Sheet-metal plants that load presses by hand need a machine to lift single sheets from a stack and set them down at stations all round it. They want a six-axis industrial arm on its own pedestal, with a vacuum frame for the sheets. The control cabinet is supplied separately.

The plant runs the arm for two shifts a day, indoors, in dust and oil mist at 5 to 40 °C. Its own fitters maintain it and its own budget pays for spares. It has mains power and a concrete floor, but no compressed air at the presses. A sheet must not drop when the power fails.

We plan 300 arms a year at a selling price of about €60,000. The maker machines, welds, folds, paints and assembles. It buys from foundries, forges, moulders, extruders, gear cutters, heat treaters and electronics firms.

| Need | Target or limit |
|---|---|
| Load on the tool face, gripper included | 60 kg |
| Sheets | 1,500 × 700 mm and larger, up to 15 kg |
| Reach, base axis to wrist centre | at least 2,200 mm |
| Height of level sheets, 1.7 m from the base axis | 0.4 to 2.0 m above the floor |
| Swing about the base | a full turn, with positive end stops |
| Speed of each of the three main axes | at least 90°/s |
| Repeatability | ±0.5 mm |
| Grip after a power failure | 5 minutes |
| Floor area | 1.5 × 1.5 m |
| Mass without cabinet | 1,600 kg |
| Supply | 400 V three-phase, 9 kW |
| Tool face | ISO 9409-1-100-6-M8 |
| Repair | any motor changed without parting an arm joint |

**Design reasoning**

## From sheet heights to link lengths

I number the axes J1 (base) to J6 (tool). J2 stands 690 mm out from J1. The lower arm is 930 mm long, and from elbow to wrist centre it is √(800² + 80²) = 804 mm. Together that is 2,424 mm.

With the cups down, their lips hang 471 mm below the wrist centre. Sheets at 0.4 and 2.0 m therefore put the wrist centre at 0.87 and 2.47 m. The pedestal raises the base to 1,018 mm and J2 to 1,520 mm. At 1.7 m from J1, the two points lie 1.20 and 1.39 m from J2, and the links reach 1.73 m. A pedestal half a metre lower would put the upper point 1.77 m away, out of reach.

I estimate the gripper at 41 kg with the tool flange, which leaves about 19 kg for the sheet. The load case is 60 kg centred 0.40 m from J5, with the arm stretched out level.

## Main choices

| Question | Chosen | Alternative | Why it loses |
|---|---|---|---|
| Weight on J2 | motor and 171:1 reducer | added balancer | another wearing part for the buyer, and by estimate the motor just holds the arm without it |
| Wrist motors | behind the elbow | at the wrist | 15 kg moved 1.18 m forward costs J3 174 N m of its 1,150 |
| Links beyond J2 | cast aluminium | ductile iron | 2.6 times the mass at equal walls, and J2 has about 70 N m to spare |
| J1 stop | sliding stop between buffers | fixed peg and dog | each is 8° wide, so only 344° remain |
| Vacuum | 550 W electric pump | ejectors | no compressed air |
| Pedestal | two folded 8 mm shells | iron casting | the price favours plate over a pattern and a heavy pour |

The price also limits the motors to three sizes: one for J1 and J2, one for J3, one for the wrist. The buyer then stocks three spares for six axes.

## Holding torque, axis by axis

| Axis | Needed to hold, N m | Motor × ratio × efficiency, N m | Rated, N m |
|---|---|---|---|
| J1 | no weight | 22 × 140 × 0.75 = 2,310 | 2,300 |
| J2 | about 3,030, estimated with the gripper counted within the 60 kg | 22 × 171 × 0.83 = 3,120 | 3,100 |
| J3 | load: 60 × 9.81 × 1.20 = 706 | 10 × 145 × 0.80 = 1,160 | 1,150 |
| J4 | load, wrist bent: 60 × 9.81 × 0.40 = 235 | 4.1 × 89.5 × 0.82 = 301 | 300 |
| J5 | load: 235 | 4.1 × 105 × 0.75 = 323 | 290, reducer's limit |
| J6 | load 0.1 m off centre: 59 | 4.1 × 57 × 0.75 = 175 | 167, reducer's limit |

J3 keeps 444 N m for forearm and wrist. Acceleration comes from the peak torques, 4,000 N m at J1 and 6,000 at J2.

All six reducers are bought cycloidal units with their own main bearings, so they sit in the castings on plain faces and pilots. Spur stages sit on the fast side, where play counts least. At J1 both gears are thinned by 0.05 mm: 0.1 / 120 / 35 × 2,614 mm = 0.06 mm at the tool face.

Screws carry the torque by friction. At J4 that is 12 M8 × 16 kN × 0.15 × 44 mm = 1,270 N m against a 900 N m peak.

## Three drives through one forearm

Three nested shafts run from the gear case behind the elbow to the wrist. The outer tube turns J4. The middle tube drives J5 through a mitre pair and a belt in one cheek. The inner shaft drives J6 through a mitre pair, a belt in the other cheek and a second mitre pair. The wrist axes are therefore coupled, and the controller must cancel this.

At peak, the J5 belt pulls 610 / (59 × 0.8) / 0.0318 = 406 N. I take about 450 N as its limit. That leaves about a tenth on a guess: the maker's rating must confirm it, or the belt be widened. The solid 20 mm inner shaft should whirl near 3,150 rpm and turns at 2,290 at most, so it needs no steady bearing.

## Cables and vacuum across turning joints

The J1 and J3 reducers are hollow. One harness hangs in a loop in the pedestal, which takes the twist of J1. It rises through an 80 mm tube, follows the lower arm and crosses J3 through a 52 mm tube. A board behind the connector plate converts all six resolvers, so one signal cable serves them to the cabinet.

Eight 150 mm cups cover 0.141 m². A 15 kg sheet hanging still needs 147 / 0.141 = 1,040 Pa, or 0.01 bar of the 0.8 bar available. A check valve and a latching valve trap the vacuum when power fails. Each cup has a self-closing valve in case it is uncovered or torn.

## How the pieces are made

| Pieces | Material | Process and what it asks |
|---|---|---|
| Base, column | ductile iron | sand cast with cores; 3 mm stock on seats |
| Lower arm, forearm, wrist fork, tilting body | A356 | the same; hollow links suit sand cores, and 300 sets a year do not pay for dies |
| Pedestal | S235 | cut, folded, welded; top flange machined after welding |
| J1 and J3 gears | 42CrMo4 | hobbed last in quenched and tempered steel, so no heat distorts the teeth |
| Wrist spur gears, mitres | 16MnCr5 | case-hardened for high speed; honed or lapped outside |
| Shafts, cable tubes, bearing cartridges | C45 | turned; seal and bearing seats ground |
| Motor plate | 6061 | laser-cut, bored |
| Sheet covers | DC01, 5052 | laser-cut; drum covers rolled |
| Gripper rails, cup holders | 6063 | sawn from extrusions |

Motors, reducers, bearings, belts, seals, buffers and vacuum units are bought.

## Assembly and repair

The pedestal is anchored first. Base, J1 reducer and column follow, then the lower arm with its J2 reducer, then the forearm. The wrist is built on the bench and slides into the forearm with its three shafts. The rear gears and motor plate go on from behind, then harness, covers and gripper.

Each pinion leaves with its motor: 65 mm through a 72 mm bore at J1, 56 through 62 at J3, and at most 92 through 95 at the wrist. The J2 motor has only a keyed shaft. The brakes sit in the motors, so the arm must be slung before one comes off. J1, J2 and J3 have grease inlets and drains. One 6 mm pin zeroes every axis.

## Check against the brief

| Target | Verdict |
|---|---|
| 60 kg load | not shown: J2 has only 2% in hand on estimates, and J3's sum lacks forearm and wrist; sum both from the model, enlarge either drive if it falls short, then test |
| Sheets | met in size: cups span 1,358 × 582 mm; mass met on an estimate, 41 + 15 = 56 kg of 60; the gripper is to be weighed |
| Reach | met, 2,424 mm against 2,200 |
| Sheet heights | met, 1.20 and 1.39 m from J2 of 1.73 |
| Full turn, stops | turn met, ±185° between buffers; whether these, peg and dog stop the loaded arm at 128°/s must be worked out |
| Main-axis speed | met; slowest is J2 at 102°/s against 90 |
| Repeatability | to be tested, after summing the reducers' lost motion at full reach |
| Grip for 5 minutes | to be tested; there is no tank, only hoses, manifold and cups, so the leak they can bear must be worked out and a tank added if it is too small |
| Floor area | met, 1,280 × 1,300 mm of 1,500 × 1,500 |
| Mass | met on an estimate of 1,348 kg against 1,600; to be weighed |
| 9 kW supply | to be tested; the motors' ratings add up to 15.7 kW, so the controller must limit joint power |
| Tool face | met: six M8 on 100 mm, 63 mm recess |
| Motor change | met; the tightest pinion is 92 mm in a 95 mm bore |
| Two shifts, dust, oil mist, 5 to 40 °C | not shown; drive life and motor heat need sums, and the feedback board needs a sealed housing, as the drum round it is open through the J1 tube |
| Price | not costed; quotes must be set against €60,000; shared motors, sand castings, folded pedestal and sawn profiles serve it |

These weak spots stay open:

- J4 and J6 have no end stops; they need them, or safety-rated limits.
- Only the controller keeps the frame clear of the arm. The separately supplied cabinet needs safety-rated zones for this.
- J3 reaches 124°/s at its motor's 3,000 rpm; its 128°/s setting asks slightly more and must come down.
- At one end of J3, the buffer lands on the arm's sheet cover partly over the corner of an opening, so a hard stop may dent it; that opening must be shortened.

design.py (build123d, millimetres) builds the pieces and their assembly, and ends with product, the parts list, where each made piece names the folder of its shop programs. Its other words: bodies: what moves as one, the first standing still; joins: how the copies of a body hold; joints: a tree, each at 0 in the pose drawn; stops: copies that meet at the end of a range; loops: pins that close a linkage; couples: gears, screws, belts and cables; followers: pushed along until they touch; order: each copy with the way it comes from, and how far; show: about six seconds of the product at work; stands: false if it is held, hung or bolted down; mounted: what a wall, door or bench holds; pushed: stays until it is moved on; yearly: how many are made in a year; spec: the ratings, loads, sizes and flows of such a product; drives: what moves each axis; tools: tool points with their payload; harnesses: wires and cables with their ends, holds and runs, cut to length; tolerances: datums, sizes and fits that matter, by piece. Part 1 of 6:

FILE: design.py
"""Six-axis industrial arm of the 60 kg class on a welded pedestal, with a vacuum frame for sheets."""
import math
from bisect import bisect
from collections import namedtuple
from contextlib import contextmanager
from itertools import accumulate

from build123d import *


# ---------------------------------------------------------------- kinds of feature
# A feature stands on a plane whose normal points out of the metal; depths run against that normal.
Holes = namedtuple("Holes", "plane points d depth kind sink fine", defaults=("through", None, None))  # kind: through, blind, ream, ream out (to the bottom), tap, tap through; sink: (d, depth), or (d,) at 90 degrees; fine: the pitch, if not coarse
Bore = namedtuple("Bore", "plane steps")  # steps: (diameter, depth), widest first
Pad = namedtuple("Pad", "plane size")  # a milled face: a diameter, or (x0, y0, x1, y1)
Gear = namedtuple("Gear", "module teeth z0 z1 backlash angle", defaults=(0.02, 20))  # backlash: in modules, off each tooth
Motor = namedtuple("Motor", "flange body corner plate length pilot pcd screw shaft reach key proud draw")
Reducer = namedtuple("Reducer", "carrier body rim case_from rim_from rim_to length case_pcd case_angles case_screw case_tapped out_pcd out_angles out_screw grip shaft dowels", defaults=((),))

PITCH = {3: 0.5, 4: 0.7, 5: 0.8, 6: 1, 8: 1.25, 10: 1.5, 12: 1.75, 16: 2, 20: 2.5}  # ISO 261 coarse
CLEAR = {3: 3.4, 4: 4.5, 5: 5.5, 6: 6.6, 8: 9, 10: 11, 12: 13.5, 16: 17.5, 20: 22}  # ISO 273 medium
HEAD = {3: 5.5, 4: 7, 5: 8.5, 6: 10, 8: 13, 10: 16, 12: 18, 16: 24, 20: 30}  # ISO 4762
STOCK = 3  # on the machined faces of castings
LEAD_IN = 0.6
EDGE_BREAK = 0.5  # on cut edges that a hand meets
EAR_R = 18  # clamping ears of castings
PILOT_PLAY = 0.06  # off every spigot
SLIDE_PLAY = 0.03  # off every keyed shaft end, and off the teeth of a splined one
TIGHT = 0.012  # a bearing has one ring pressed by this much, and the other slides by it unless it sits in aluminium; m6 dowels
FLOAT = 0.2  # the outer bearing of a cartridge lies so far under its face
GAUGE_PIN, GAUGE_DEPTH = 6, 8  # each axis is zeroed where one pin with a diamond tip passes a reamed hole of one link and enters one of the next
GAUGE_POSE = dict(J2=-120, J3=90, J4=-30)  # the other axes are pinned at 0
LARGE_EYE, SMALL_EYE = (16, 36, 1), (12, 32, 1)  # thread and spot face for DIN 580 eyebolts, which come off after the lift
DOWEL, DOWEL_DEPTH = 8, 14
PIN_POSITION = 0.04  # the zone that the axis of a locating pin's hole is held in
DIAMOND_HEAD, DIAMOND_LAND, DIAMOND_WAIST = 7.95, 2.2, 6.4  # the head of a diamond pin bears on two lands, so it only clocks what a pilot or a round dowel locates
X, Y, Z = Vector(1, 0, 0), Vector(0, 1, 0), Vector(0, 0, 1)


def polar(r, degrees):
    return r * math.cos(math.radians(degrees)), r * math.sin(math.radians(degrees))


def spaced(count, start=0):
    return [start + 360 * k / count for k in range(count)]


def circle_of(pcd, angles):
    return [polar(pcd / 2, a) for a in angles]


def grid(xs, ys):
    return [(x, y) for x in xs for y in ys]


def both(size):
    return -size, size


def on(origin, normal, x_dir=None):
    return Plane(origin=origin, x_dir=x_dir or (Y if abs(Vector(normal).X) > 0.99 else X), z_dir=normal)


def flipped(plane):
    return Plane(origin=plane.origin, x_dir=plane.x_dir, z_dir=-plane.z_dir)


def moved(plane, x=0, y=0, z=0, turn=0):
    return Plane(plane.location * Pos(x, y, z) * Rot(0, 0, turn))


def radial(r, degrees, z=0):
    return on((*polar(r, degrees), z), (*polar(1, degrees), 0), (*polar(1, degrees + 90), 0))


def spoke(r, degrees, centre=(0, 0, 0)):
    """The plane that touches a circle about y, at an angle from x toward z."""
    return Plane(Pos(centre) * Rot(0, -degrees, 0) * on((r, 0, 0), X).location)


def gauge_hole(plane, at=(0, 0), depth=GAUGE_DEPTH):
    return Holes(plane, [at], GAUGE_PIN, depth, "ream out")


def grease_outlet(plane, depth):
    """The seat of a taper plug, and its passage to the output side of a reducer."""
    d, pitch, length = DRAIN_PLUG
    return Holes(plane, [(0, 0)], d, length + 2, "tap", fine=pitch), Holes(plane, [(0, 0)], 6, depth, "blind")


# ---------------------------------------------------------------- axes and pose
SHOULDER_OUT, SHOULDER_UP = 690, 168  # J2 from the J1 axis, and above the column's underside
LOWER_ARM, ELBOW_OFFSET, FOREARM, FLANGE = 930, 80, 800, 190
J1_POSE, LEAN, J4_POSE, J5_POSE, J6_POSE = 35, 47, 4, -2, 10  # LEAN: the lower arm above the rearward level
LIMITS = dict(J1=(-185, 185), J2=(-135, 35), J3=(-120, 158), J4=(-350, 350), J5=(-119, 119), J6=(-350, 350))  # the controller's
OVERRUN = 2  # degrees from a limit to its buffer

# ---------------------------------------------------------------- bought drives
MAIN_MOTOR = Motor(flange=180, body=160, corner=33, plate=18, length=290, pilot=114.3, pcd=200, screw=12, shaft=35, reach=70, key=10, proud=3, draw=8)
ELBOW_MOTOR = Motor(flange=130, body=126, corner=35, plate=12, length=250, pilot=110, pcd=145, screw=8, shaft=22, reach=55, key=6, proud=2.5, draw=6)
WRIST_MOTOR = Motor(flange=100, body=98, corner=28, plate=10, length=190, pilot=95, pcd=115, screw=8, shaft=19, reach=55, key=6, proud=2.5, draw=6)
MOTOR_PILOT, MOTOR_COLLAR, KEY_ROOM, COLLAR_GAP = 6, 7, 0.3, 2  # length of the spigot, the shaft's shoulder, play over a DIN 6885 key, play before the J2 reducer's input
PORTS, PORT_THREAD, RECEPTACLE_UP, RECEPTACLE_OUT = (70, 22), 16, 22, 28  # power and resolver port, from the motor's back
J1_REDUCER = Reducer(290, 350, 400, 10, 72, 102, 125, 374, range(36, 325, 32), 12, True, 220, spaced(9), 16, 106, 126)
J2_REDUCER = Reducer(240, 280, 325, 10, 65, 95, 125, 304, spaced(12, 15), 12, True, 180, spaced(9), 16, 104, 52)
J3_REDUCER = Reducer(170, 200, 250, 8, 37, 57, 72, 228, range(48, 313, 24), 10, True, 136, spaced(12, 15), 12, 56, 84)
J4_REDUCER = Reducer(104, 130, 168, 6, 12, 28, 70, 150, [30, 66, 90, 114, 150, 210, 246, 270, 294, 330], 8, False, 88, spaced(12, 15), 8, 61, 56, circle_of(88, [0]))
J5_REDUCER = Reducer(100, 120, 142, 12, 26, 36, 54, 131, spaced(16), 5, False, 78, [-35, 0, 35, 145, 180, 215], 10, 41, 30, circle_of(50, [0]))
J6_REDUCER = Reducer(76, 96, 122, 6, 6, 18, 50, 110, spaced(8, 22.5), 5, False, 46, spaced(8), 8, 0, 26)
CORD, CORD_GROOVE, CORD_WIDTH = 2, 1.55, 2.8  # O-rings, squeezed by 22%
PILOT_RING_Z, TUBE_RING_Z, CARTRIDGE_RING_Z, PORT_RING = 1.6, 2.6, 46, 33  # where they lie on spigots, and their circle round a vacuum port
BEARINGS = {"6804": (20, 32, 7), "6902": (15, 28, 7), "6005": (25, 47, 12), "6807": (35, 47, 7), "6008": (40, 68, 15), "6910": (50, 72, 12)}  # ISO 15
J1_SEAL, J2_SEAL, J3_SEAL, TUBE_SEAL = (90, 110, 12), (280, 310, 15), (200, 230, 15), (60, 80, 8)  # DIN 3760
HUB_SEALS, HUB_NOSE, SEAL_GAP = dict(J4=(45, 65, 8), J5=(32, 42, 7), J6=(18, 30, 7)), 10, 1  # DIN 3760; each runs on the nose of its gear, before the bearing
SHELL_TIGHT = 0.1  # the sheet shells of the hub seals and the core plug, over their bores
CORE_PLUG, DRAIN_PLUG = (16, 5, 1), (10, 1, 8)  # DIN 443: diameter, height, sheet; DIN 906: thread, pitch, length
SEALED, UNIT_SEAL = (J4_REDUCER, J5_REDUCER), 5  # these open into dry rooms, so they come with lip seals of this section at their backs, greased for life
KEY, KEY_LENGTH, KEY_SEAT, KEY_WAY, KEY_TIGHT = 5, 18, 3, 2.3, 0.03  # DIN 6885 A, P9 in the shaft
KEY_SLOT = KEY_LENGTH + 0.2, KEY - KEY_TIGHT, KEY_SEAT
SPLINE_MODULE, SPLINE_ANGLE, SPLINE_NECK, NECK_RAMP, NECK_FILLET = 0.7, 25, 12, 2, 0.8  # full-depth involute splines that centre on their flanks, greased; the hob runs out in the neck
CIRCLIP_T, CIRCLIP_GROOVE, CIRCLIP_SLOT, CIRCLIP_LUG, CIRCLIP_GAP = 1.2, 23.9, 1.3, 4.4, 4.2  # DIN 471 25
WAVE_WASHER = 26.4, 31.6, 0.4, 1.6  # bore, outside, sheet, fitted height (3 when free)
LOCK_WASHER = 6.4, 11, 0.7  # DIN 6797 A, drawn pressed flat
CLIP_BAND, CLIP_WIDTH, CLIP_EAR = 3, 16, 10
TRUNK_CLIP, ARM_CLIP, ELBOW_CLIP, CONDUIT_CLIP, J2_CLIP, HOSE_CLIP, CUP_CLIP, LEAD_CLIP = 39, 32, 29, 28, 21, 16, 8, 5

# ---------------------------------------------------------------- pedestal
FLOOR_X, FLOOR_Y, FLOOR_T, ANCHOR_AT = 1280, 1300, 20, 595
FOOT_D, FOOT_T, FOOT_PCD = 1090, 30, 1000
TOP_D, TOP_T, BASE_PCD = 850, 37, 810
FOOT_HOLE, TOP_HOLE = 570, 660
SHELL_FLATS, SHELL_H, SHELL_TURN = 745, 931, -13.5
SHELL_T, SHELL_BEND = 8, 16
GUSSET_W, GUSSET_H, GUSSET_T, GUSSET_SNIPE = 75, 200, 8, 15
BASE_Z = FLOOR_T + FOOT_T + SHELL_H + TOP_T
ANCHORS = [p for p in grid((-ANCHOR_AT, 0, ANCHOR_AT), (-ANCHOR_AT, 0, ANCHOR_AT)) if p != (0, 0)]
FLOOR_HOLES = [Holes(Plane.XY.offset(FLOOR_T), circle_of(FOOT_PCD, spaced(12)), 20, FLOOR_T, "tap through"), Holes(Plane.XY.offset(FLOOR_T), ANCHORS, CLEAR[16], FLOOR_T)]
FOOT_HOLES = Holes(Plane.XY.offset(FOOT_T), circle_of(FOOT_PCD, spaced(12)), CLEAR[20], FOOT_T)
TOP_HOLES = Holes(Plane.XY.offset(TOP_T), circle_of(BASE_PCD, spaced(12)), 16, TOP_T, "tap through")
BASE_DOWEL, BASE_DOWEL_ANGLES = 12, (135, 315)
TOP_DOWELS = Holes(TOP_HOLES.plane, circle_of(BASE_PCD, BASE_DOWEL_ANGLES), BASE_DOWEL, 20, "ream out")

# ---------------------------------------------------------------- base: z = 0 on the pedestal, +x toward the connector plate
BASE_TURN, BASE_FLANGE, DRUM_R, DRUM_H, COLUMN_GAP = 75, 24, 365, 327, 7
DRUM_WALL, DRUM_DECK, WELL_R, WELL_WALL, WELL_FLOOR, WELL_PILOT, WELL_BOSS = 9, 11, 210, 12, 26, 6, 41
J1_SEAT = DRUM_H + COLUMN_GAP - J1_REDUCER.rim_to
BASE_RIBS, BASE_RIB = (25, 105, 147, 213, 255, 335), 12
WINDOW_W, WINDOW_H, WINDOW_Z = 300, 190, 165
COVER_ANGLES, COVER_SPAN, COVER_T, COVER_Z, COVER_H = (72, 180, 288), 107.6, 1.5, 26, 300
COVER_SCREW_ANGLE, COVER_SCREW_Z, COVER_HOLE = 50, (55, 120, 228, 293), 7
PANEL_X, PANEL_W, PANEL_H, PANEL_Z, PANEL_RIM, PANEL_T = 350, 176, 270, 180, 18, 4
PANEL = on((PANEL_X, 0, PANEL_Z), X)
PANEL_SCREWS = grid(both(PANEL_W / 2 - PANEL_RIM / 2), (-PANEL_H / 2 + 20, 0, PANEL_H / 2 - 20))
POWER_SOCKET_AT, POWER_CUTOUT, POWER_FLANGE, POWER_SCREWS = (0, -28), (86, 36), (114, 46), grid(both(51.5), both(16))  # size 16 B housing
SIGNAL_SOCKETS_AT, SIGNAL_CUTOUT, EARTH_AT, LUG_T = [(-35, -88), (35, -88)], 20.3, (0, -88), 1.2  # M23 sockets
PANEL_HOLES = [Holes(Plane.XY.offset(PANEL_T), PANEL_SCREWS, CLEAR[6], PANEL_T), Holes(Plane.XY.offset(PANEL_T), SIGNAL_SOCKETS_AT, SIGNAL_CUTOUT, PANEL_T)]
BOARD_W, BOARD_H, BOARD_T, BOARD_AT, BOARD_POST = 124, 100, 1.6, (0, 58), 10
BOARD_HOLES = grid(both(BOARD_W / 2 - 6), (-BOARD_H / 2 + 6, 0, BOARD_H / 2 - 6))
BOARD_SOCKETS, BOARD_UPLINK = grid(both(38), (-34, -12, 10)), (-40, 36)
J1_TUBE, J3_TUBE, TUBE_FLANGE = (90, 80, 150, 226), (60, 52, 98, 154), 8  # outside, bore, flange, length
J1_DRAIN = Holes(on((0, 0, 0), -Z), [polar(54, -COVER_ANGLES[2])], DRAIN_PLUG[0], TUBE_FLANGE, "tap through", fine=DRAIN_PLUG[1])  # in the tube's flange, under the reducer; reached by a window of the drum
BASE_WELL = Bore(Plane.XY.offset(J1_SEAT + WELL_PILOT), [(J1_REDUCER.carrier, WELL_PILOT), (J1_TUBE[2], WELL_PILOT + TUBE_FLANGE), (J1_REDUCER.shaft, WELL_PILOT + WELL_FLOOR + 1)])
BASE_SOLE = Pad(on((0, 0, 0), -Z), TOP_D + 12)
BASE_BOLTS = Holes(Plane.XY.offset(BASE_FLANGE), circle_of(BASE_PCD, spaced(12, -BASE_TURN)), CLEAR[16], BASE_FLANGE + STOCK, sink=(25, 2))
BASE_DOWEL_HOLE = Holes(BASE_SOLE.plane, circle_of(BASE_PCD, [BASE_TURN - BASE_DOWEL_ANGLES[0]]), BASE_DOWEL + 0.05, DOWEL_DEPTH, "ream")
BASE_SLOT = BASE_DOWEL + 4, BASE_DOWEL_HOLE.d, DOWEL_DEPTH  # the second dowel only clocks the base: its slot points at the first
BASE_SLOT_FLOOR = moved(moved(BASE_SOLE.plane, turn=BASE_TURN - BASE_DOWEL_ANGLES[1]), BASE_PCD / 2, z=-DOWEL_DEPTH)
BASE_EYES = Holes(Plane.XY.offset(DRUM_H), circle_of(2 * WELL_R + 52, spaced(2, 90)), SMALL_EYE[0], 21, "tap through", SMALL_EYE[1:])  # for the base alone
BASE_CARRIER = Holes(Plane.XY.offset(J1_SEAT), circle_of(J1_REDUCER.out_pcd, J1_REDUCER.out_angles), 16, 28, "tap")
BASE_EARTH = Holes(on((WELL_R - 15, -40, J1_SEAT - WELL_FLOOR - 12), -Z), [(0, 0)], 6, 13, "tap", (22, 1))  # spot-faced, and masked against the paint
BASE_COVER_HOLES = [Holes(radial(DRUM_R, a + side), [(0, z) for z in COVER_SCREW_Z], 6, DRUM_WALL + 1, "tap through") for a in COVER_ANGLES for side in both(COVER_SCREW_ANGLE)]
BASE_PANEL_HOLES = Holes(PANEL, PANEL_SCREWS, 6, 12, "tap")
BASE_CLIP = Plane(Rot(0, 0, BASE_RIBS[1]) * on((280, -BASE_RIB / 2, 22), -Y, -X).location)
# a dog under the column pushes the trailing stop along a trough in the deck onto a buffer, so that J1 has more than a turn
TROUGH_R, TROUGH_W, TROUGH_DEEP, TROUGH_HALF, TROUGH_ANGLE = 292, 60, 56, 78, 180  # halves are in degrees
TROUGH_CORNER = 12  # trough, slider and the land under the guide are milled
SLIDER_HALF, SLIDER_PLAY, PEG_HALF, PEG_W, PEG_H = 14, 0.5, 4, 24, 30
SLIDER_TRAVEL = LIMITS["J1"][1] + OVERRUN - 180 + 2 * PEG_HALF
TROUGH = moved(Plane.XY, z=DRUM_H, turn=TROUGH_ANGLE)
GUIDE, GUIDE_SLOT, GUIDE_T = (112, TROUGH_HALF + 1), (PEG_W + 6, 48), 8
GUIDE_SCREWS = [polar(TROUGH_R + out, angle) for out in both(45) for angle in range(-72, 73, 24)]
GUIDE_HOLES = Holes(Plane.XY.offset(GUIDE_T), GUIDE_SCREWS, CLEAR[8], GUIDE_T)
BASE_GUIDE_HOLES = Holes(TROUGH, GUIDE_SCREWS, 8, DRUM_DECK, "tap through")
J1_GAUGE_R, J1_GAUGE_ANGLE, J1_GAUGE_BOSS = 320, 62, 24  # at J1 = 0
BASE_GAUGE = gauge_hole(Plane.XY.offset(DRUM_H), polar(J1_GAUGE_R, J1_GAUGE_ANGLE + J1_POSE - BASE_TURN), DRUM_DECK + 1)

# ---------------------------------------------------------------- column: z = 0 on the J1 reducer, the arm reaches toward -x
DECK_R, DECK_H, DECK_T, COLUMN_WALL = 375, 36, 10, 9
HUB_R, HUB_H, HUB_ROOM = 203, 108, 88
J1_GEAR, J1_PINION, J1_MOTOR_ANGLE = Gear(2.5, 96, 0, 26), Gear(2.5, 24, 0, 28), 220
J1_GEAR_Z, GEAR_SPIGOT = 38, 3
CHEEK_NEAR, CHEEK_FAR, RING_R, RECESS_R = -315, -192, 198, 181
SHOULDER = Vector(-SHOULDER_OUT, 0, SHOULDER_UP)
RING_SEAT, RING_NECK_R, RECESS_FLOOR, J2_MOTOR_Y, J2_PAD_R = -160, 188, -218, -222, 128
RECESS_LIP = 3, 14  # the step in the mouth of the recess
CHEEK = [(-SHOULDER_OUT + polar(RING_R, 73)[0], SHOULDER_UP + polar(RING_R, 73)[1]), (-SHOULDER_OUT + polar(RING_R, 245)[0], SHOULDER_UP + polar(RING_R, 245)[1]),
         (-505, -136, 20), (-200, 0), (182, 0), (182, 110, 8)]
CHEEK_ROOM = [(-500, 306, 10), (-500, 20), (-650, -58), (-505, -125, 12), (-202, 10, 10), (172, 10, 10), (172, 103, 10)]
CHEEK_WINDOWS = [(-425, 140, 130), (-290, 140, 90)]  # x, z, diameter
CHIN = [(-640, -50), (-640, -73), (-505, -136, 20), (-330, -58), (-330, DECK_H), (-500, DECK_H)]
CHIN_ROOM = [(-590, -84, 4), (-505, -124, 12), (-392, -74, 8), (-392, 25, 8), (-490, 25, 8)]
CHIN_FAR, ROOT_SWING, DRUM_SWING = 20, 228, 376
BEAM, BEAM_FAR = [(-648, -50), (-632, -122, 8), (-540, -122, 8), (-540, -20)], 205
BEAM_ROOM = [(-630, -72, 5), (-621, -111, 5), (-550, -111, 5), (-550, -45, 5)]
BEAM_NEAR = -90
J1_MOTOR_ROOM = 226  # the cheek steps back from the motor
COLUMN_RIBS, COLUMN_RIB = (20, 70, 115, 155, 180), [(HUB_R - 5, 2), (HUB_R + 25, 2), (TROUGH_R - PEG_W, DECK_H - DECK_T + 1), (DECK_R - 5, DECK_H - 4)]
DOG_ANGLE, DOG_W, DOG_Z = BASE_TURN + TROUGH_ANGLE - J1_POSE - 180, 40, 5
BUFFER_Y, BUFFER_W, BUFFER_UP, BUFFER_HALF, BUFFER_FOOT = -192, 76, 190, 66, 10
BUFFER_FLANK = math.degrees(math.atan2(BUFFER_UP, -BUFFER_HALF))  # it points at J2, so the arm's lug meets it square
BUFFER_SIDE = [(-BUFFER_HALF, 0), (polar(250, BUFFER_FLANK)[0], polar(250, BUFFER_FLANK)[1] - BUFFER_UP, 4), (-32, 90, 8)]
BUFFER = BUFFER_SIDE + [(-x, *rest) for x, *rest in BUFFER_SIDE[::-1]]
BUFFER_Z = SHOULDER_UP + BUFFER_UP
BUFFER_BED = [(-BUFFER_HALF, 0), (-BUFFER_HALF + 10, -30), (115, -50), (115, -18), (84, BUFFER_FOOT), (0, BUFFER_FOOT)]  # its shoulder takes the blow off the screws
BUFFER_LAND = 140, 24, 6, (0, -BUFFER_W / 2 - 14)  # the casting stands on it while its underside is machined
PUMP_X, PUMP_Z, PUMP_FEET, PUMP_POST = 262, 146, grid(both(90), both(48)), 26
PUMP_AXIS, PUMP_R, PUMP_FAN, PUMP_END = 92, 82, -255, 170
J1_MOTOR_SEAT = Plane(Rot(0, 0, J1_MOTOR_ANGLE) * Pos(J1_GEAR.module * (J1_GEAR.teeth + J1_PINION.teeth) / 2, 0, HUB_H))
J2_MOTOR_SEAT = on((-SHOULDER_OUT, J2_MOTOR_Y, SHOULDER_UP), -Y)
J2_CASE_SEAT = on((-SHOULDER_OUT, RING_SEAT, SHOULDER_UP), Y)
BRACKET_T, BRACKET_SPAN, BRACKET_FOOT, BRACKET_H, BRACKET_CLIP = 6, (70, 140), 45, 80, 62
BRACKET_BEND, BRACKET_HOLES = 8, [(85, 33), (125, 33)]
BRACKET_ARM = [(BRACKET_SPAN[0], BRACKET_H), (-12, BRACKET_H, 5), (-12, BRACKET_CLIP - 18, 5), (BRACKET_SPAN[0], BRACKET_CLIP - 18)]
TRUNK_BRACKET_FACE = moved(Plane.XZ, 0, BRACKET_CLIP)
J2_CABLE_WAY = Plane(Pos(-SHOULDER_OUT, -258, SHOULDER_UP) * Rot(0, 25, 0) * on((RECESS_R - 20, 0, 0), X).location)
BRACKET_SEAT = Plane(Rot(0, 0, J1_MOTOR_ANGLE + 180) * Pos(0, TRUNK_CLIP / 2 + CLIP_BAND, HUB_H))
DECK_CLIP, SHOULDER_CLIP = moved(Plane.XY, -120, 305, DECK_H + 30, 55), moved(Plane.XY, -325, -45, DECK_H + 70, 130)
RATING_PLATE, RATING_SEAT = (156, 94, 1), on((-294, CHEEK_NEAR, 174), -Y)
CHEEK_SLOPE = math.degrees(math.atan2(CHEEK[2][1] - CHEEK[1][1], CHEEK[2][0] - CHEEK[1][0]))
CHEEK_UNDER = Plane(Pos(CHEEK[1][0], 0, CHEEK[1][1]) * Rot(0, -CHEEK_SLOPE, 0) * Rot(180, 0, 0))
CHEEK_HOLES = [Holes(RATING_SEAT, grid(both(RATING_PLATE[0] / 2 - 6), both(RATING_PLATE[1] / 2 - 6)), 4, COLUMN_WALL, "tap through"),
               Holes(on((0, CHEEK_NEAR, 0), -Y), [(-34, 70), (-477, 276)], 6, COLUMN_WALL + 2, "tap"), Holes(CHEEK_UNDER, [(153, 276), (163, 291)], 4, COLUMN_WALL + 2, "tap")]
CHEEK_PLATE, BEAM_PLATE, WRIST_PLATE = (240, 46, 4), (200, 40, 4), (88, 28, 3)  # name plates: length, height, screw
BEAM_FRONT = Vector(BEAM[0][0], 0, BEAM[0][1]), Vector(BEAM[1][0], 0, BEAM[1][1])
NAME_SEATS = on((RATING_SEAT.origin.X, CHEEK_NEAR, 101), -Y), on((BEAM_FRONT[0] + BEAM_FRONT[1]) / 2 + Y * 14, Y.cross(BEAM_FRONT[1] - BEAM_FRONT[0]), -Y)

# ---------------------------------------------------------------- lower arm: x from J2 to J3, z toward its front
ARM_HALF, ARM_TAPER, ARM_EDGE, ARM_WALL = 190, 5, 14, 11
ROOT_RIM, ROOT_FAR, BELL_R, BELL_END, ROOT_R = -156, 200, 185, -98, 170
ARM_NEAR, ARM_FAR, HEAD_R = 124, 300, 135
ARM_ROWS = [(30, -150, ROOT_FAR), (105, -150, ROOT_FAR), (165, -135, ARM_FAR), (265, -85, ARM_FAR), (545, ARM_NEAR, ARM_FAR), (LOWER_ARM, ARM_NEAR, ARM_FAR)]  # x, near side, far side
ARM_ROOM = [(45, -139, 187), (115, -136, 187), (172, -119, 288), (265, -72, 289), (545, 137, 289), (LOWER_ARM - 40, 135, 289)]
RIB_SHORT = [(-85, 197, 40), (-128, 158, 40), (-150, 70)]
RIB_LONG = [(-85, 197, 40), (-139, 164, 40), (-205, 82, 15), (-212, -46, 120), (-150, -150, 120), (-20, -188)]
RIB_PEAK, RIB_HOLE_AT = [(-40, 193), (-157, 165, 8), (-168, 50)], (-192, 0)
ROOT_RIBS = [(-120, -70, RIB_PEAK), (-42, -14, RIB_SHORT), (14, 42, RIB_SHORT), (70, 114, RIB_LONG), (164, ROOT_FAR, RIB_LONG)]
ROOT_WEB, ROOT_BOSS, ROOT_HOLE, ROOT_LID, ROOT_LID_PCD, ROOT_GROMMET, LID_T = 30, 54, 150, 204, 180, 90, 3
J2_FACE = RING_SEAT + J2_REDUCER.rim_to
J3_SEAT, J3_MOTOR_Y, HEAD_RECESS_R, HEAD_POCKET = 120, 202, 127, (190, 76)
J3_GEAR, J3_PINION, J3_GEAR_Y = Gear(2, 80, 0, 20), Gear(2, 26, 0, 22), 147
J3_FACE = J3_SEAT - J3_REDUCER.rim_to
J3_MOTOR_SEAT = on((LOWER_ARM - J3_GEAR.module * (J3_GEAR.teeth + J3_PINION.teeth) / 2, J3_MOTOR_Y, 0), Y)
FRONT = Plane(Pos(0, 0, ARM_HALF) * Rot(0, ARM_TAPER, 0))
FRONT_T = 2
FRONT_COVER = [(128, -128, 5), (165, -120), (262, -71), (543, 138), (790, 138, 8), (790, 286, 8), (170, 286, 5), (128, 214, 5)]
FRONT_SCREWS = [*grid((140, 172), range(-98, 221, 53)), (390, 272), (590, 272), (735, 272), (735, 152), (590, 152), (385, 42)]
FRONT_WINDOWS = [[(220, -40, 30), (345, 60, 30), (345, 245, 30), (220, 245, 30)], [(425, 110, 20), (520, 168, 20), (690, 168, 25), (690, 256, 25), (425, 256, 25)]]
ARM_EXIT = [(560, -105, 35), (715, -105, 35), (715, 0, 35), (560, 0, 35)]
ARM_CLIP_SEAT = on((470, 215, -85), Z, (*polar(1, -70), 0))
LUG_FROM, LUG_SPAN, LUG_R, LUG_Y = BUFFER_FLANK - (180 + LIMITS["J2"][0] - OVERRUN), 15, 247, (-216, -96)  # the stop lug, in degrees about J2
LUG_SECTION = [(ROOT_R - 10, LUG_Y[1]), (ROOT_R, ROOT_RIM + 2), (RING_R + 4, ROOT_RIM + 2), (RING_R + 15, ROOT_RIM - 2), (RING_R + 15, LUG_Y[0]), (LUG_R, LUG_Y[0], 3), (LUG_R, ROOT_RIM + 20, 20), (RING_R, LUG_Y[1])]
LUG_WAY = 268, LUG_Y[0] - 3, LUG_Y[1] + 4  # radius and sides of its way through cheek and chin
FRONT_BUFFER, CHIN_BUFFER, WRIST_BUFFER = (30, 24, 8, 10), (63, 80, 12, 13), (40, 20, 8, 6)  # diameter, height, stud and its length
FRONT_STOP, LAST_STROKE = 180 + LIMITS["J2"][1] + OVERRUN, 6.5  # the lug meets the chin buffer, and so many degrees on the arm's front meets both small ones
CHIN_SEAT = Plane(spoke(ROOT_SWING + 2, FRONT_STOP + LUG_FROM + LUG_SPAN, SHOULDER).location * on((ROOT_RIM, CHIN_BUFFER[1], 0), -Y).location)
STOP_FACE = Plane(Pos(SHOULDER) * Rot(0, -FRONT_STOP - LAST_STROKE, 0) * flipped(moved(FRONT, 176, 179, FRONT_T + FRONT_BUFFER[1], -35)).location)
J2_GAUGE_ANGLE, J2_GAUGE_Y = LUG_FROM + 0.75 * LUG_SPAN, -204  # through the lug into the column's ring
J3_GAUGE_R, J3_GAUGE_ANGLE = HEAD_R + 13, -25  # through an ear of the head into the forearm's flank
HEAD_EARS = Holes(on((LOWER_ARM, 230, 0), -Y), circle_of(2 * HEAD_R + 22, (-70, 20)), CLEAR[8], 20)  # the fixture holds by these, the lug and the long ribs
ARM_CLAMPING = [Holes(on((0, LUG_Y[0], 0), -Y), [polar(LUG_R - 17, LUG_FROM + LUG_SPAN / 2)], CLEAR[8], 104), HEAD_EARS]
RIB_HOLES = [Holes(on((0, y0, 0), -Y), [at], CLEAR[8], y1 - y0) for at, (y0, y1, _) in (((-144, 154), ROOT_RIBS[0]), (RIB_HOLE_AT, ROOT_RIBS[3]))]
RIB_HOLES.append(Holes(on((0, ROOT_FAR, 0), Y), [RIB_HOLE_AT], CLEAR[8], ROOT_FAR - ROOT_RIBS[4][0]))
ARM_SIDE_HOLES = Holes(on((650, ARM_NEAR, 9), -Y), grid([0], both(10)), 6, ARM_WALL + 3, "tap through")

# ---------------------------------------------------------------- forearm: x along J4, 0 above J3, the wrist toward -x
J4_FACE = 203  # the J4 reducer's output face behind the wrist centre
NOSE = J4_FACE + J4_REDUCER.rim_to - FOREARM
CASE_BACK, CASE_FLANGE, PLATE_T, BULKHEAD, FORE_WALL = 266, 25, 20, (176, 197), 9
FORE_ROWS = [(NOSE - STOCK, -87, 87, -87, 87, 2, 2), (-400, -92, 92, -92, 92, 2, 2), (-235, -101, 99, -100, 100, 2, 2), (-135, -110, 104, -110, 108, 2, 2), (-85, -126, 108, -118, 126, 2.1, 2.1),
             (-30, -146, 112, -126, 146, 2.4, 2.2), (35, -153, 114, -158, 154, 2.8, 2.3), (105, -157, 115, -232, 159, 3.2, 2.4), (170, -158, 115, -252, 161, 3.4, 2.5),
             (CASE_BACK + STOCK, -158, 115, -252, 161, 3.4, 2.5)]  # x, y0, y1, z0, z1, fullness above and below
ELBOW_R, ELBOW_RIM, ELBOW_WEB, ELBOW_BOSS = 136, 117, 24, 39
PLATE_BACK = CASE_BACK + PLATE_T
HARD_BACKLASH = 0.03  # teeth that are hardened after hobbing
J4_GEAR, J4_PINION, J4_MOTOR_ANGLE, J4_GEAR_X = Gear(2, 96, 18, 34, HARD_BACKLASH), Gear(2, 44, -29, -11, HARD_BACKLASH), 260, 184
J5_GEAR, J5_PINION, J5_MOTOR_ANGLE, J5_GEAR_X = Gear(2, 64, 22, 36, HARD_BACKLASH), Gear(2, 36, 0, 18, HARD_BACKLASH), 183, 211
J6_GEAR, J6_PINION, J6_MOTOR_ANGLE, J6_GEAR_X = Gear(2, 58, 10, 24, HARD_BACKLASH), Gear(2, 42, 19, 35, HARD_BACKLASH), 105, 240
WRIST_STAGES = [(J4_GEAR, J4_PINION, J4_MOTOR_ANGLE), (J5_GEAR, J5_PINION, J5_MOTOR_ANGLE), (J6_GEAR, J6_PINION, J6_MOTOR_ANGLE)]
WRIST_MOTORS_AT = [polar(g.module * (g.teeth + p.teeth) / 2, a) for g, p, a in WRIST_STAGES]
WRIST_MOTOR_TURNS = 20, 0, 0  # the plugs of J4 lean away from the J5 motor
GEAR_ROOM, SEAL_BOSS, CORE_PLUG_Z = 4, (84, 5), 27  # the boss stands before the bulkhead; the plug closes the bore of the J6 gear
PLATE = on((CASE_BACK, 0, 0), X)
PLATE_OUTLINE = [(111, 157, 95), (-154, 157, 95), (-154, -95, 150), (-92, -247, 70), (49, -247, 70), (111, -95, 150)]
PLATE_SCREWS = [(70, 104), (-112, 88), (-122, -92), (-98, -196), (48, -196), (80, -92)]
PLATE_DOWELS = [(48, 124), (-108, -122)]
# straightened to 0.2, the shafts run free between their splines: the thinnest whirls at 3150 rpm and turns 2290 at most
J4_SHAFT, J5_SHAFT, J6_SHAFT = (42, 33, 55), (30, 22, 38), (20, 0, 18)  # outside, bore, teeth of the splines
SHAFT_END, END_PLAY = 24, 0.5
J4_FRONT, J5_FRONT, J6_FRONT = 280, 213, 187  # front shoulders, behind the wrist centre
J4_SPAN, J5_SPAN, J6_SPAN = (FOREARM + back - HUB_NOSE - front - END_PLAY for back, front in ((J4_GEAR_X, J4_FRONT), (J5_GEAR_X, J5_FRONT), (J6_GEAR_X, J6_FRONT)))
SIDE_Y, SIDE_T, UNIT_FOOT = -170, 6, 14  # UNIT_FOOT: under the screw heads of box, valve and switch
SIDE = on((0, SIDE_Y, 0), -Y)
SIDE_SCREWS, SIDE_POST = [(60, 40), (140, 40), (100, 88)], 22
SIDE_PAD = (122, 76, 14, (107, 64))  # a hollow platform behind the plate
SIDE_PLATE = [(0, 100, 10), (45, 22, 10), (355, 22, 10), (355, 200, 10), (60, 200, 10), (0, 150, 10)]
BOX_AT, BOX_W, BOX_H, BOX_D, BOX_SCREWS = (262, 116), 200, 180, 82, grid(both(80), both(70))
VALVE_AT, VALVE_W, VALVE_H, VALVE_D, VALVE_SCREWS, VALVE_BARREL = (105, 158), 80, 70, 62, [(-22, 22), (-22, -22)], (28, 86)
CONDUIT_CLIP_SEAT, VALVE_INLET = moved(Plane.XY, 8, 124, SIDE_T, 62), (5, 20)
SIDE_PLATE_HOLES = [Holes(Plane.XY.offset(SIDE_T), SIDE_SCREWS, CLEAR[8], SIDE_T), Holes(moved(Plane.XY, *VALVE_AT, SIDE_T), [VALVE_INLET], 24, SIDE_T)]
ELBOW_EXIT = [(20, -122, 38), (150, -122, 38), (150, -38, 38), (20, -38, 38)]
ELBOW_CLIP_SEAT = on((205, -164, -72), -Y, Z)
CROWN_CLIP_SEAT, CROWN_THREAD = on((130, 5, 166), Z, -Y), 16
FILTER_SEAT = Plane(Rot(-32, 0, 0) * Pos(-300, 0, 103))
FILTER_SCREWS, FILTER_L, FILTER_W, FILTER_H = [(-38, 0), (8, 0)], 100, 52, 30
ELBOW_BUFFER, POST_PLAY = (40, 125, 50), 2  # cast post, outside and width of the ring that meets the lower arm's front and its back
ELBOW_BUFFER_SEAT = on(spoke(307.1, 180 - sum(LIMITS["J3"]) / 2 - 0.22, (0, 134, -ELBOW_OFFSET)).origin, Y)
LINER_T, LINER_PROUD, BUSH_D, BUSH_L, BUSH_MOUTH = 4, 3, 70, 5, 10  # rubber strips in the cable openings, bushes at the ends of the J3 tube

# ---------------------------------------------------------------- wrist: 0 at its centre, x along J4, y along J5, z along J6
BALL_R, BAND, BAND_GAP, FORK_SIDE = 103, 38, 2, 54
NECK_HALF, NECK_END, NECK_D, NECK_PILOT = 58, 197, 132, 4
CROSS_X, PULLEY_TEETH, BELT_PITCH, BELT_W, PULLEY_W = 145, 40, 5, 25, 28  # HTD 5M
BELT_TEETH, BELT_LAND, BELT_BACK, BELT_MIDDLE = 102, 0.57, 1.2, 15
PULLEY_FLANGE, PULLEY_END = (68, 1), BELT_MIDDLE + PULLEY_W / 2
TAPER_BUSH, BUSH_SLIT, BUSH_SCREW, BUSH_SCREWS = (35.2, 22.3, 4), 1.2, (6, 13), circle_of(33.7, (90, 270, 45))  # size 1008: large end, length, degrees a side; the third hole draws it off
ROLLER, POST_D, POST_AT, POST_THROW = (15, 32, 18), 22, (85, 13), 2.5  # bore, outside, width of the hub of a tension roller; its eccentric post sets the belt by 2.5 each way
ROLLER_W, ROLLER_RECESS = BELT_W + 2, 28
MITRE_MODULE, MITRE_ADDENDUM, MITRE_DEDENDUM = 2.5, 2, 2.7  # stub teeth
LARGE_MITRE, SMALL_MITRE = (24, 9, 38), (16, 7, 25)  # teeth, face width, apex to back
NEAR_CARTRIDGE, FAR_CARTRIDGE = (54, 78, 66, 27, 59), (66, 88, 77, 40, 83)  # body, flange, screw circle, from, to
CARTRIDGE_FLANGE, STUB_D, NESTED_SEAT = 5, 14, 28
STUB_KEY = PULLEY_END - TAPER_BUSH[1] / 2
TRUNNION_FLOAT = 1.5  # the J5 reducer locates the tilting body, and the bearing opposite floats on its trunnion, whatever the shim
SHIM = 0.5  # under each cartridge; the fitter picks one of 0.3 to 0.7 to set the mesh of its mitre pair
J5_FACE, J6_FACE, J6_BEARING_Z = 28, 170, 28
BELL_D, BELL_TOP_D, BELL_FROM, BELL_RIM, BELL_TOP, BELL_NECK = 142, 134, 108, 122, 167, 45
COVER_WALL, COVER_HALF, COVER_TIP, CAP_D, PLUG_D = 4, 51, 66, 62, 36
NEAR_COVER, FAR_COVER = (41, 63, 8), (65, 73, 15)  # height over the belt, radius half way up the dome, height of the screws' seats
COVER_SCREWS = [polar(79, 150), polar(79, 210), (92, 46), (92, -46)]
PLUG_HOLE = Bore(Plane.XY.offset(COVER_TIP), [(PLUG_D, COVER_WALL + 1)])
FLANGE_D, FLANGE_PCD, FLANGE_RECESS, FLANGE_DOWEL = 125, 100, 63, 8  # ISO 9409-1-100-6-M8

# ---------------------------------------------------------------- gripper: z from the wrist centre
RING_D, RING_T, SPIGOT = 120, 25, 5
SPACER_D, SPACER_BORE, SPACER_FOOT, SPACER_HEAD, SPACER_HEAD_D, SPACER_PCD = 66, 50, 20, 12, 146, 130
TOOL_PLATE_W, TOOL_PLATE_L, TOOL_PLATE_T, FRAME_Z = 150, 480, 15, 335
TOOL_PLATE_Z = FRAME_Z - TOOL_PLATE_T
SPACER_H = TOOL_PLATE_Z - FLANGE - RING_T
RAIL, SLOT_AT, SLOT, SLOT_LIP, SLOT_DEEP, SLOT_WIDE, RAIL_CORE = 80, 20, 8, 4.5, 12.2, 20, 6.8  # profile 80 x 80, slot 8
RAIL_WEB = 4  # from core to core, in line with the screws that clamp across the profile
FRAME_W, FRAME_L, END_RAIL, INNER_RAIL_Y, CAP_T = 444, 1220, 470, 200, 4
LONG_RAIL, INNER_RAIL = FRAME_L - 2 * RAIL, FRAME_W - 2 * RAIL
CORNER_L, CORNER_W, CORNER_T, CORNER_HOLE = 80, 38, 6, 60
CORNER_FEET = [on((CORNER_HOLE, 0, 0), Y), on((0, CORNER_HOLE, 0), X)]
HOLDER_W, HOLDER_T, HOLDER_HEAD, HOLDER_REACH, CUP_IN = 72, 12, 22, 32, 8
CUP_D, CUP_H = 154, 34
MANIFOLD_AT, MANIFOLD, MANIFOLD_H, MANIFOLD_PORTS, INLET_SCREWS = (-38, -120), 60, 106, 11, grid(both(22), both(22))
CLIP_SLOT = FRAME_W / 2 - RAIL / 2 - SLOT_AT
CUP_CLIPS = {"rear": (CLIP_SLOT, -380, 180), "middle": (CLIP_SLOT, 20, 15), "cross": (60, INNER_RAIL_Y - SLOT_AT, 150), "front": (CLIP_SLOT, 400, 180)}  # screw and turn of the hose clips on each half of the frame
INLET_DROP, INLET_REACH, INLET_BEND, HOSE_FALL, TOOL_HOSE = 32, 180, 60, 72, 27  # HOSE_FALL: degrees below the frame
PLATE_NUTS = grid(both(58), [side * INNER_RAIL_Y + s for side in both(1) for s in both(SLOT_AT)])
UNDER_PLATE = on((0, 0, 0), -Z)
LEAD_CLIP_SEAT = on((35, 140, 0), -Z)
CONDUIT_FALL, CONDUIT_OUT, CONDUIT_ARM = 55, 196, 24
CONDUIT_THREAD = Holes(moved(Plane.XZ, CONDUIT_OUT, BRACKET_CLIP), [(0, 0)], 6, BRACKET_T, "tap through")
SWITCH_SEAT = on((48, -78, 0), -Z, -Y)
SWITCH_DROP, SWITCH_BRACKET_H = 112, 128
SWITCH_THREADS = Holes(moved(Plane.XZ, sum(BRACKET_SPAN) / 2, SWITCH_DROP), [(-20, 0), (20, 0)], 6, BRACKET_T, "tap through")
SENSOR_Y, SENSOR_L, SENSOR_H, SENSOR_D, SENSOR_SCREWS = 470, 100, 28, 22, grid(both(35), [0])
SWITCH_L, SWITCH_H, SWITCH_D = 110, 44, 30


def clip_hole(plane, d, depth=15, kind="tap"):
    return Holes(plane, [(d / 2 + CLIP_EAR, 0)], 6, depth, kind)


def motor_holes(plane, motor, depth, kind="tap"):
    return Holes(plane, circle_of(motor.pcd, spaced(4, 45)), motor.screw, depth, kind)


def name_holes(plane, size, wall):
    return Holes(plane, grid(both(size[0] / 2 - 2 * size[2]), [0]), size[2], wall, "tap through")


def case_points(reducer):
    return circle_of(reducer.case_pcd, reducer.case_angles)


def carrier_points(reducer):
    return circle_of(reducer.out_pcd, reducer.out_angles)


# ---------------------------------------------------------------- machining of the column
HUB_TOP = moved(Plane.XY, z=HUB_H, turn=J1_MOTOR_ANGLE)
BUFFER_SEAT = on((-SHOULDER_OUT, BUFFER_Y, BUFFER_Z), Z)
PUMP_SEAT = on((PUMP_X, 0, PUMP_Z), Z)
COLUMN_PADS = [Pad(on((0, 0, 0), -Z), 2 * HUB_R + 6), Pad(J1_MOTOR_SEAT, (-94, -94, 94, 94)), Pad(J2_MOTOR_SEAT, 2 * J2_PAD_R + 6), Pad(J2_CASE_SEAT, 2 * RING_NECK_R + 6)]
COLUMN_BORES = [Bore(on((0, 0, 0), -Z), [(J1_REDUCER.body, 26)]), Bore(HUB_TOP, [(J1_SEAL[1], J1_SEAL[2]), (J1_SEAL[0] + 4, HUB_H - HUB_ROOM + 1)]),
                Bore(J1_MOTOR_SEAT, [(MAIN_MOTOR.pilot, 8), (72, 83)]), Bore(J2_MOTOR_SEAT, [(MAIN_MOTOR.pilot, 31)]), Bore(J2_CASE_SEAT, [(J2_REDUCER.body, 32)])]
J1_CASE_HOLES = Holes(HUB_TOP, case_points(J1_REDUCER), CLEAR[12], HUB_H + STOCK, sink=(20, 12))
J2_CASE_HOLES = Holes(moved(J2_MOTOR_SEAT, z=J2_MOTOR_Y - RECESS_FLOOR), case_points(J2_REDUCER), CLEAR[12], RING_SEAT - RECESS_FLOOR + STOCK, sink=(20, 13))
J1_MOTOR_HOLES, J2_MOTOR_HOLES = (motor_holes(seat, MAIN_MOTOR, 20) for seat in (J1_MOTOR_SEAT, J2_MOTOR_SEAT))
COLUMN_CLAMPING = Holes(Plane.XY.offset(DECK_H), circle_of(690, (0, 45, 92, 135, 168, 255, 285, 325)), CLEAR[8], DECK_T)
BUFFER_HOLES = Holes(BUFFER_SEAT, grid(both(18), [0]), 10, 16, "tap")
PUMP_HOLES = Holes(PUMP_SEAT, PUMP_FEET, 8, 16, "tap")
STOP_HOLES = Holes(STOP_FACE, grid(both(24), [0]), 8, 12, "tap")
CHIN_HOLE = Holes(CHIN_SEAT, [(0, 0)], 12, 15, "tap")
COLUMN_GAUGES = [gauge_hole(Plane.XY.offset(DECK_H + J1_GAUGE_BOSS), polar(J1_GAUGE_R, J1_GAUGE_ANGLE), J1_GAUGE_BOSS + DECK_T + 1), gauge_hole(spoke(RING_R + 0.5, J2_GAUGE_ANGLE + 180 + GAUGE_POSE["J2"], SHOULDER + Y * J2_GAUGE_Y))]
# three eyes under a spreader lift the column, or the whole arm folded back; each centre of mass lies between them
DECK_EYES = Holes(Plane.XY.offset(DECK_H), circle_of(700, (100, 270)), LARGE_EYE[0], 26, "tap through", LARGE_EYE[1:])
CHEEK_EYE = Holes(Plane.XY.offset(322), [(-535, -268)], LARGE_EYE[0], 31, "tap", LARGE_EYE[1:])
NAME_HOLES = [name_holes(NAME_SEATS[0], CHEEK_PLATE, COLUMN_WALL), name_holes(NAME_SEATS[1], BEAM_PLATE, 14)]
COLUMN_BRACKET_HOLES = Holes(BRACKET_SEAT, BRACKET_HOLES, 6, 10, "tap")
TRUNK_BRACKET_THREAD = clip_hole(TRUNK_BRACKET_FACE, TRUNK_CLIP, BRACKET_T, "tap through")
J1_GREASE = Holes(HUB_TOP, [polar(145, 100), polar(145, 260)], 10, HUB_H - HUB_ROOM, "tap through")
J2_GREASE = Holes(J2_MOTOR_SEAT, circle_of(220, spaced(4)), 10, 30, "tap through")  # fill, drain and two for the level; the fixture holds by them too

# ---------------------------------------------------------------- machining of the lower arm
ROOT_SEAT, HEAD_SEAT, HEAD_BACK = on((0, ROOT_RIM, 0), -Y), on((LOWER_ARM, J3_SEAT, 0), -Y), on((LOWER_ARM, J3_MOTOR_Y, 0), Y, -X)
J2_SEAL_DEPTH = 49
ARM_PADS = [Pad(ROOT_SEAT, 2 * BELL_R + 6), Pad(HEAD_SEAT, 2 * HEAD_R + 6), Pad(J3_MOTOR_SEAT, (-68, -68, 68, 68))]

ARM_BORES = [Bore(ROOT_SEAT, [(J2_REDUCER.rim + 7, 30), (J2_SEAL[1], J2_SEAL_DEPTH), (J2_REDUCER.body + 6, J2_FACE - ROOT_RIM - 7), (J2_REDUCER.carrier, J2_FACE - ROOT_RIM)]),
             Bore(HEAD_SEAT, [(J3_REDUCER.body, 56)]), Bore(HEAD_BACK, [(TUBE_SEAL[1], TUBE_SEAL[2]), (TUBE_SEAL[0] + 4, 27)]), Bore(J3_MOTOR_SEAT, [(ELBOW_MOTOR.pilot, 8), (62, 68)])]
ARM_CARRIER_HOLES = Holes(on((0, J2_FACE, 0), -Y), carrier_points(J2_REDUCER), 16, 40, "tap")
J3_CASE_HOLES = Holes(HEAD_BACK, case_points(J3_REDUCER), CLEAR[10], J3_MOTOR_Y - J3_SEAT + STOCK, sink=(22, 13))
J3_MOTOR_HOLES = motor_holes(J3_MOTOR_SEAT, ELBOW_MOTOR, 15)
ROOT_LID_HOLES = Holes(on((0, ROOT_FAR, 0), Y), circle_of(ROOT_LID_PCD, spaced(6)), 6, ARM_WALL + 3, "tap through")
FRONT_HOLES = Holes(FRONT, FRONT_SCREWS, 6, ARM_WALL + 1, "tap through")
ARM_GAUGES = [gauge_hole(spoke(LUG_R, J2_GAUGE_ANGLE, Y * J2_GAUGE_Y), depth=35), gauge_hole(moved(HEAD_SEAT, z=-STOCK), polar(J3_GAUGE_R, J3_GAUGE_ANGLE), 24)]
ARM_EYES = Holes(Plane(Rot(180, 0, 0) * FRONT.location), [(120, 36), (330, -130)], SMALL_EYE[0], 22, "tap through")  # in the back, over the centre of mass with and without the J2 reducer
J2_OUTLET = grease_outlet(spoke(ROOT_R, 250, Y * (J2_FACE - 8)), 28)
J3_GREASE = Holes(HEAD_BACK, [polar(68, 125), polar(68, 235)], 10, 26, "tap through")

# ---------------------------------------------------------------- machining of the forearm and its motor plate
ELBOW_SEAT, NOSE_SEAT = on((0, ELBOW_RIM, -ELBOW_OFFSET), Y), on((NOSE, 0, 0), -X)
J3_SEAL_DEPTH, J3_DEPTH = 38, ELBOW_RIM - J3_FACE
FORE_PADS = [Pad(ELBOW_SEAT, 2 * ELBOW_R + 6), Pad(NOSE_SEAT, 184), Pad(PLATE, (-162, -256, 119, 165))]
FORE_BORES = [Bore(ELBOW_SEAT, [(J3_REDUCER.rim + 6, 20), (J3_SEAL[1], J3_SEAL_DEPTH), (J3_REDUCER.body + 6, J3_DEPTH - 6), (J3_REDUCER.carrier, J3_DEPTH), (J3_TUBE[2], J3_DEPTH + TUBE_FLANGE), (BUSH_D, J3_DEPTH + ELBOW_WEB + 0.5)]),
              Bore(NOSE_SEAT, [(J4_REDUCER.body, 45)]),
              Bore(on((BULKHEAD[1], 0, 0), X), [(BEARINGS["6910"][1] + TIGHT, BULKHEAD[1] - J4_GEAR_X), (HUB_SEALS["J4"][1], BULKHEAD[1] - J4_GEAR_X + SEAL_GAP + HUB_SEALS["J4"][2]), (54, BULKHEAD[1] - BULKHEAD[0] + SEAL_BOSS[1] + 1)])]
FORE_CARRIER_HOLES = Holes(moved(ELBOW_SEAT, z=-J3_DEPTH), carrier_points(J3_REDUCER), 12, 27, "tap")
NOSE_HOLES = Holes(NOSE_SEAT, case_points(J4_REDUCER), 8, 18, "tap")
CASE_HOLES, CASE_DOWELS = Holes(PLATE, PLATE_SCREWS, 8, 18, "tap"), Holes(PLATE, PLATE_DOWELS, 8, 14, "ream")
SIDE_HOLES = Holes(SIDE, SIDE_SCREWS, 8, 14, "tap through")
FILTER_HOLES = Holes(FILTER_SEAT, FILTER_SCREWS, 6, 12, "tap")
ELBOW_BUFFER_HOLE = Holes(moved(ELBOW_BUFFER_SEAT, z=ELBOW_BUFFER[2]), [(0, 0)], 10, 24, "tap")
CASE_EARS = Holes(moved(PLATE, z=-8), [(-138, 139), (95, 139), (52, -245)], CLEAR[8], 18)  # the fixtures hold by these ears and the next
FLANK_EARS = [Holes(on((0, -14, 0), -Y), [(NOSE + 80, 100), (205, 173)], CLEAR[8], 20), Holes(on((0, ELBOW_RIM - 24, -ELBOW_OFFSET), -Y), [polar(ELBOW_R + 11, 286)], CLEAR[8], 20)]
J4_GAUGE_ANGLE = 44  # through a lug of the fork and a free hole in the reducer's rim into the nose
FORE_GAUGES = [gauge_hole(ELBOW_SEAT, polar(J3_GAUGE_R, GAUGE_POSE["J3"] - 180 - J3_GAUGE_ANGLE)), gauge_hole(NOSE_SEAT, polar(J4_REDUCER.case_pcd / 2, -J4_GAUGE_ANGLE))]
FORE_EYE = Holes(Plane.XY.offset(147), [(0, 45)], SMALL_EYE[0], 24, "tap through")  # over the centre of mass with the J3 reducer
J3_OUTLET = grease_outlet(Plane(spoke(112, 300, (0, 61, -ELBOW_OFFSET)).location * Rot(0, -42.5, 0)), 17)  # square to the cone of the elbow
NOSE_SCREW_ANGLE, NOSE_BOSS_R = 73, 7
NOSE_SCREW = Holes(Plane(Rot(NOSE_SCREW_ANGLE, 0, 0) * Pos(NOSE + 22, 0, 89)), [(0, 0)], 6, 12, "tap")  # closes the thread for a hose guide
NOSE_SCREW_SEAT = Pad(NOSE_SCREW.plane, 2 * NOSE_BOSS_R + 2)
PLATE_TOP = Plane.XY.offset(PLATE_T)
PLATE_BORES = [*(Bore(moved(PLATE_TOP, *at), [(WRIST_MOTOR.pilot, PLATE_T + 0.5)]) for at in WRIST_MOTORS_AT), Bore(UNDER_PLATE, [(BEARINGS["6804"][1], BEARINGS["6804"][2] + WAVE_WASHER[3])])]
PLATE_MOTOR_HOLES = [motor_holes(moved(PLATE_TOP, *at, turn=turn), WRIST_MOTOR, 12) for at, turn in zip(WRIST_MOTORS_AT, WRIST_MOTOR_TURNS)]
PLATE_HOLES, PLATE_DOWEL_HOLES = Holes(PLATE_TOP, PLATE_SCREWS, CLEAR[8], PLATE_T), Holes(UNDER_PLATE, [(x, -y) for x, y in PLATE_DOWELS], 8.05, 12, "ream")
PLATE_OIL = Holes(PLATE_TOP, [(62, 40), (60, -40)], 10, PLATE_T, "tap through")  # fill, and level with the forearm level, where all three gears dip; with the wrist up they drain the case

# ---------------------------------------------------------------- machining of the wrist
NEAR_SIDE, FAR_SIDE, NECK_SEAT = on((0, -FORK_SIDE, 0), -Y), on((0, FORK_SIDE, 0), Y), on((J4_FACE + NECK_PILOT, 0, 0), X)
CARTRIDGE_SEATS = [(NEAR_SIDE, NEAR_CARTRIDGE), (moved(NEAR_SIDE, CROSS_X), NEAR_CARTRIDGE), (moved(FAR_SIDE, CROSS_X), FAR_CARTRIDGE)]
FORK_PADS = [*(Pad(side, (-92, -92, J4_FACE + 10, 92)) for side in (NEAR_SIDE, FAR_SIDE)), Pad(NECK_SEAT, NECK_D + 6)]
FORK_BORES = [Bore(NECK_SEAT, [(J4_REDUCER.carrier, NECK_PILOT), (BEARINGS["6008"][1] - TIGHT, NECK_PILOT + 15), (65, 90)]), Bore(NEAR_SIDE, [(NEAR_CARTRIDGE[0], 15)]), Bore(FAR_SIDE, [(J5_REDUCER.body, 15)]),
              Bore(CARTRIDGE_SEATS[1][0], [(NEAR_CARTRIDGE[0], 44)]), Bore(CARTRIDGE_SEATS[2][0], [(FAR_CARTRIDGE[0], 40)])]
CARTRIDGE_HOLES = [Holes(seat, circle_of(size[2], spaced(4, 45)), 4, 9, "tap") for seat, size in CARTRIDGE_SEATS]
FORK_COVER_HOLES = [Holes(side, COVER_SCREWS, 5, FORK_SIDE - BAND - BAND_GAP, "tap through") for side in (NEAR_SIDE, FAR_SIDE)]
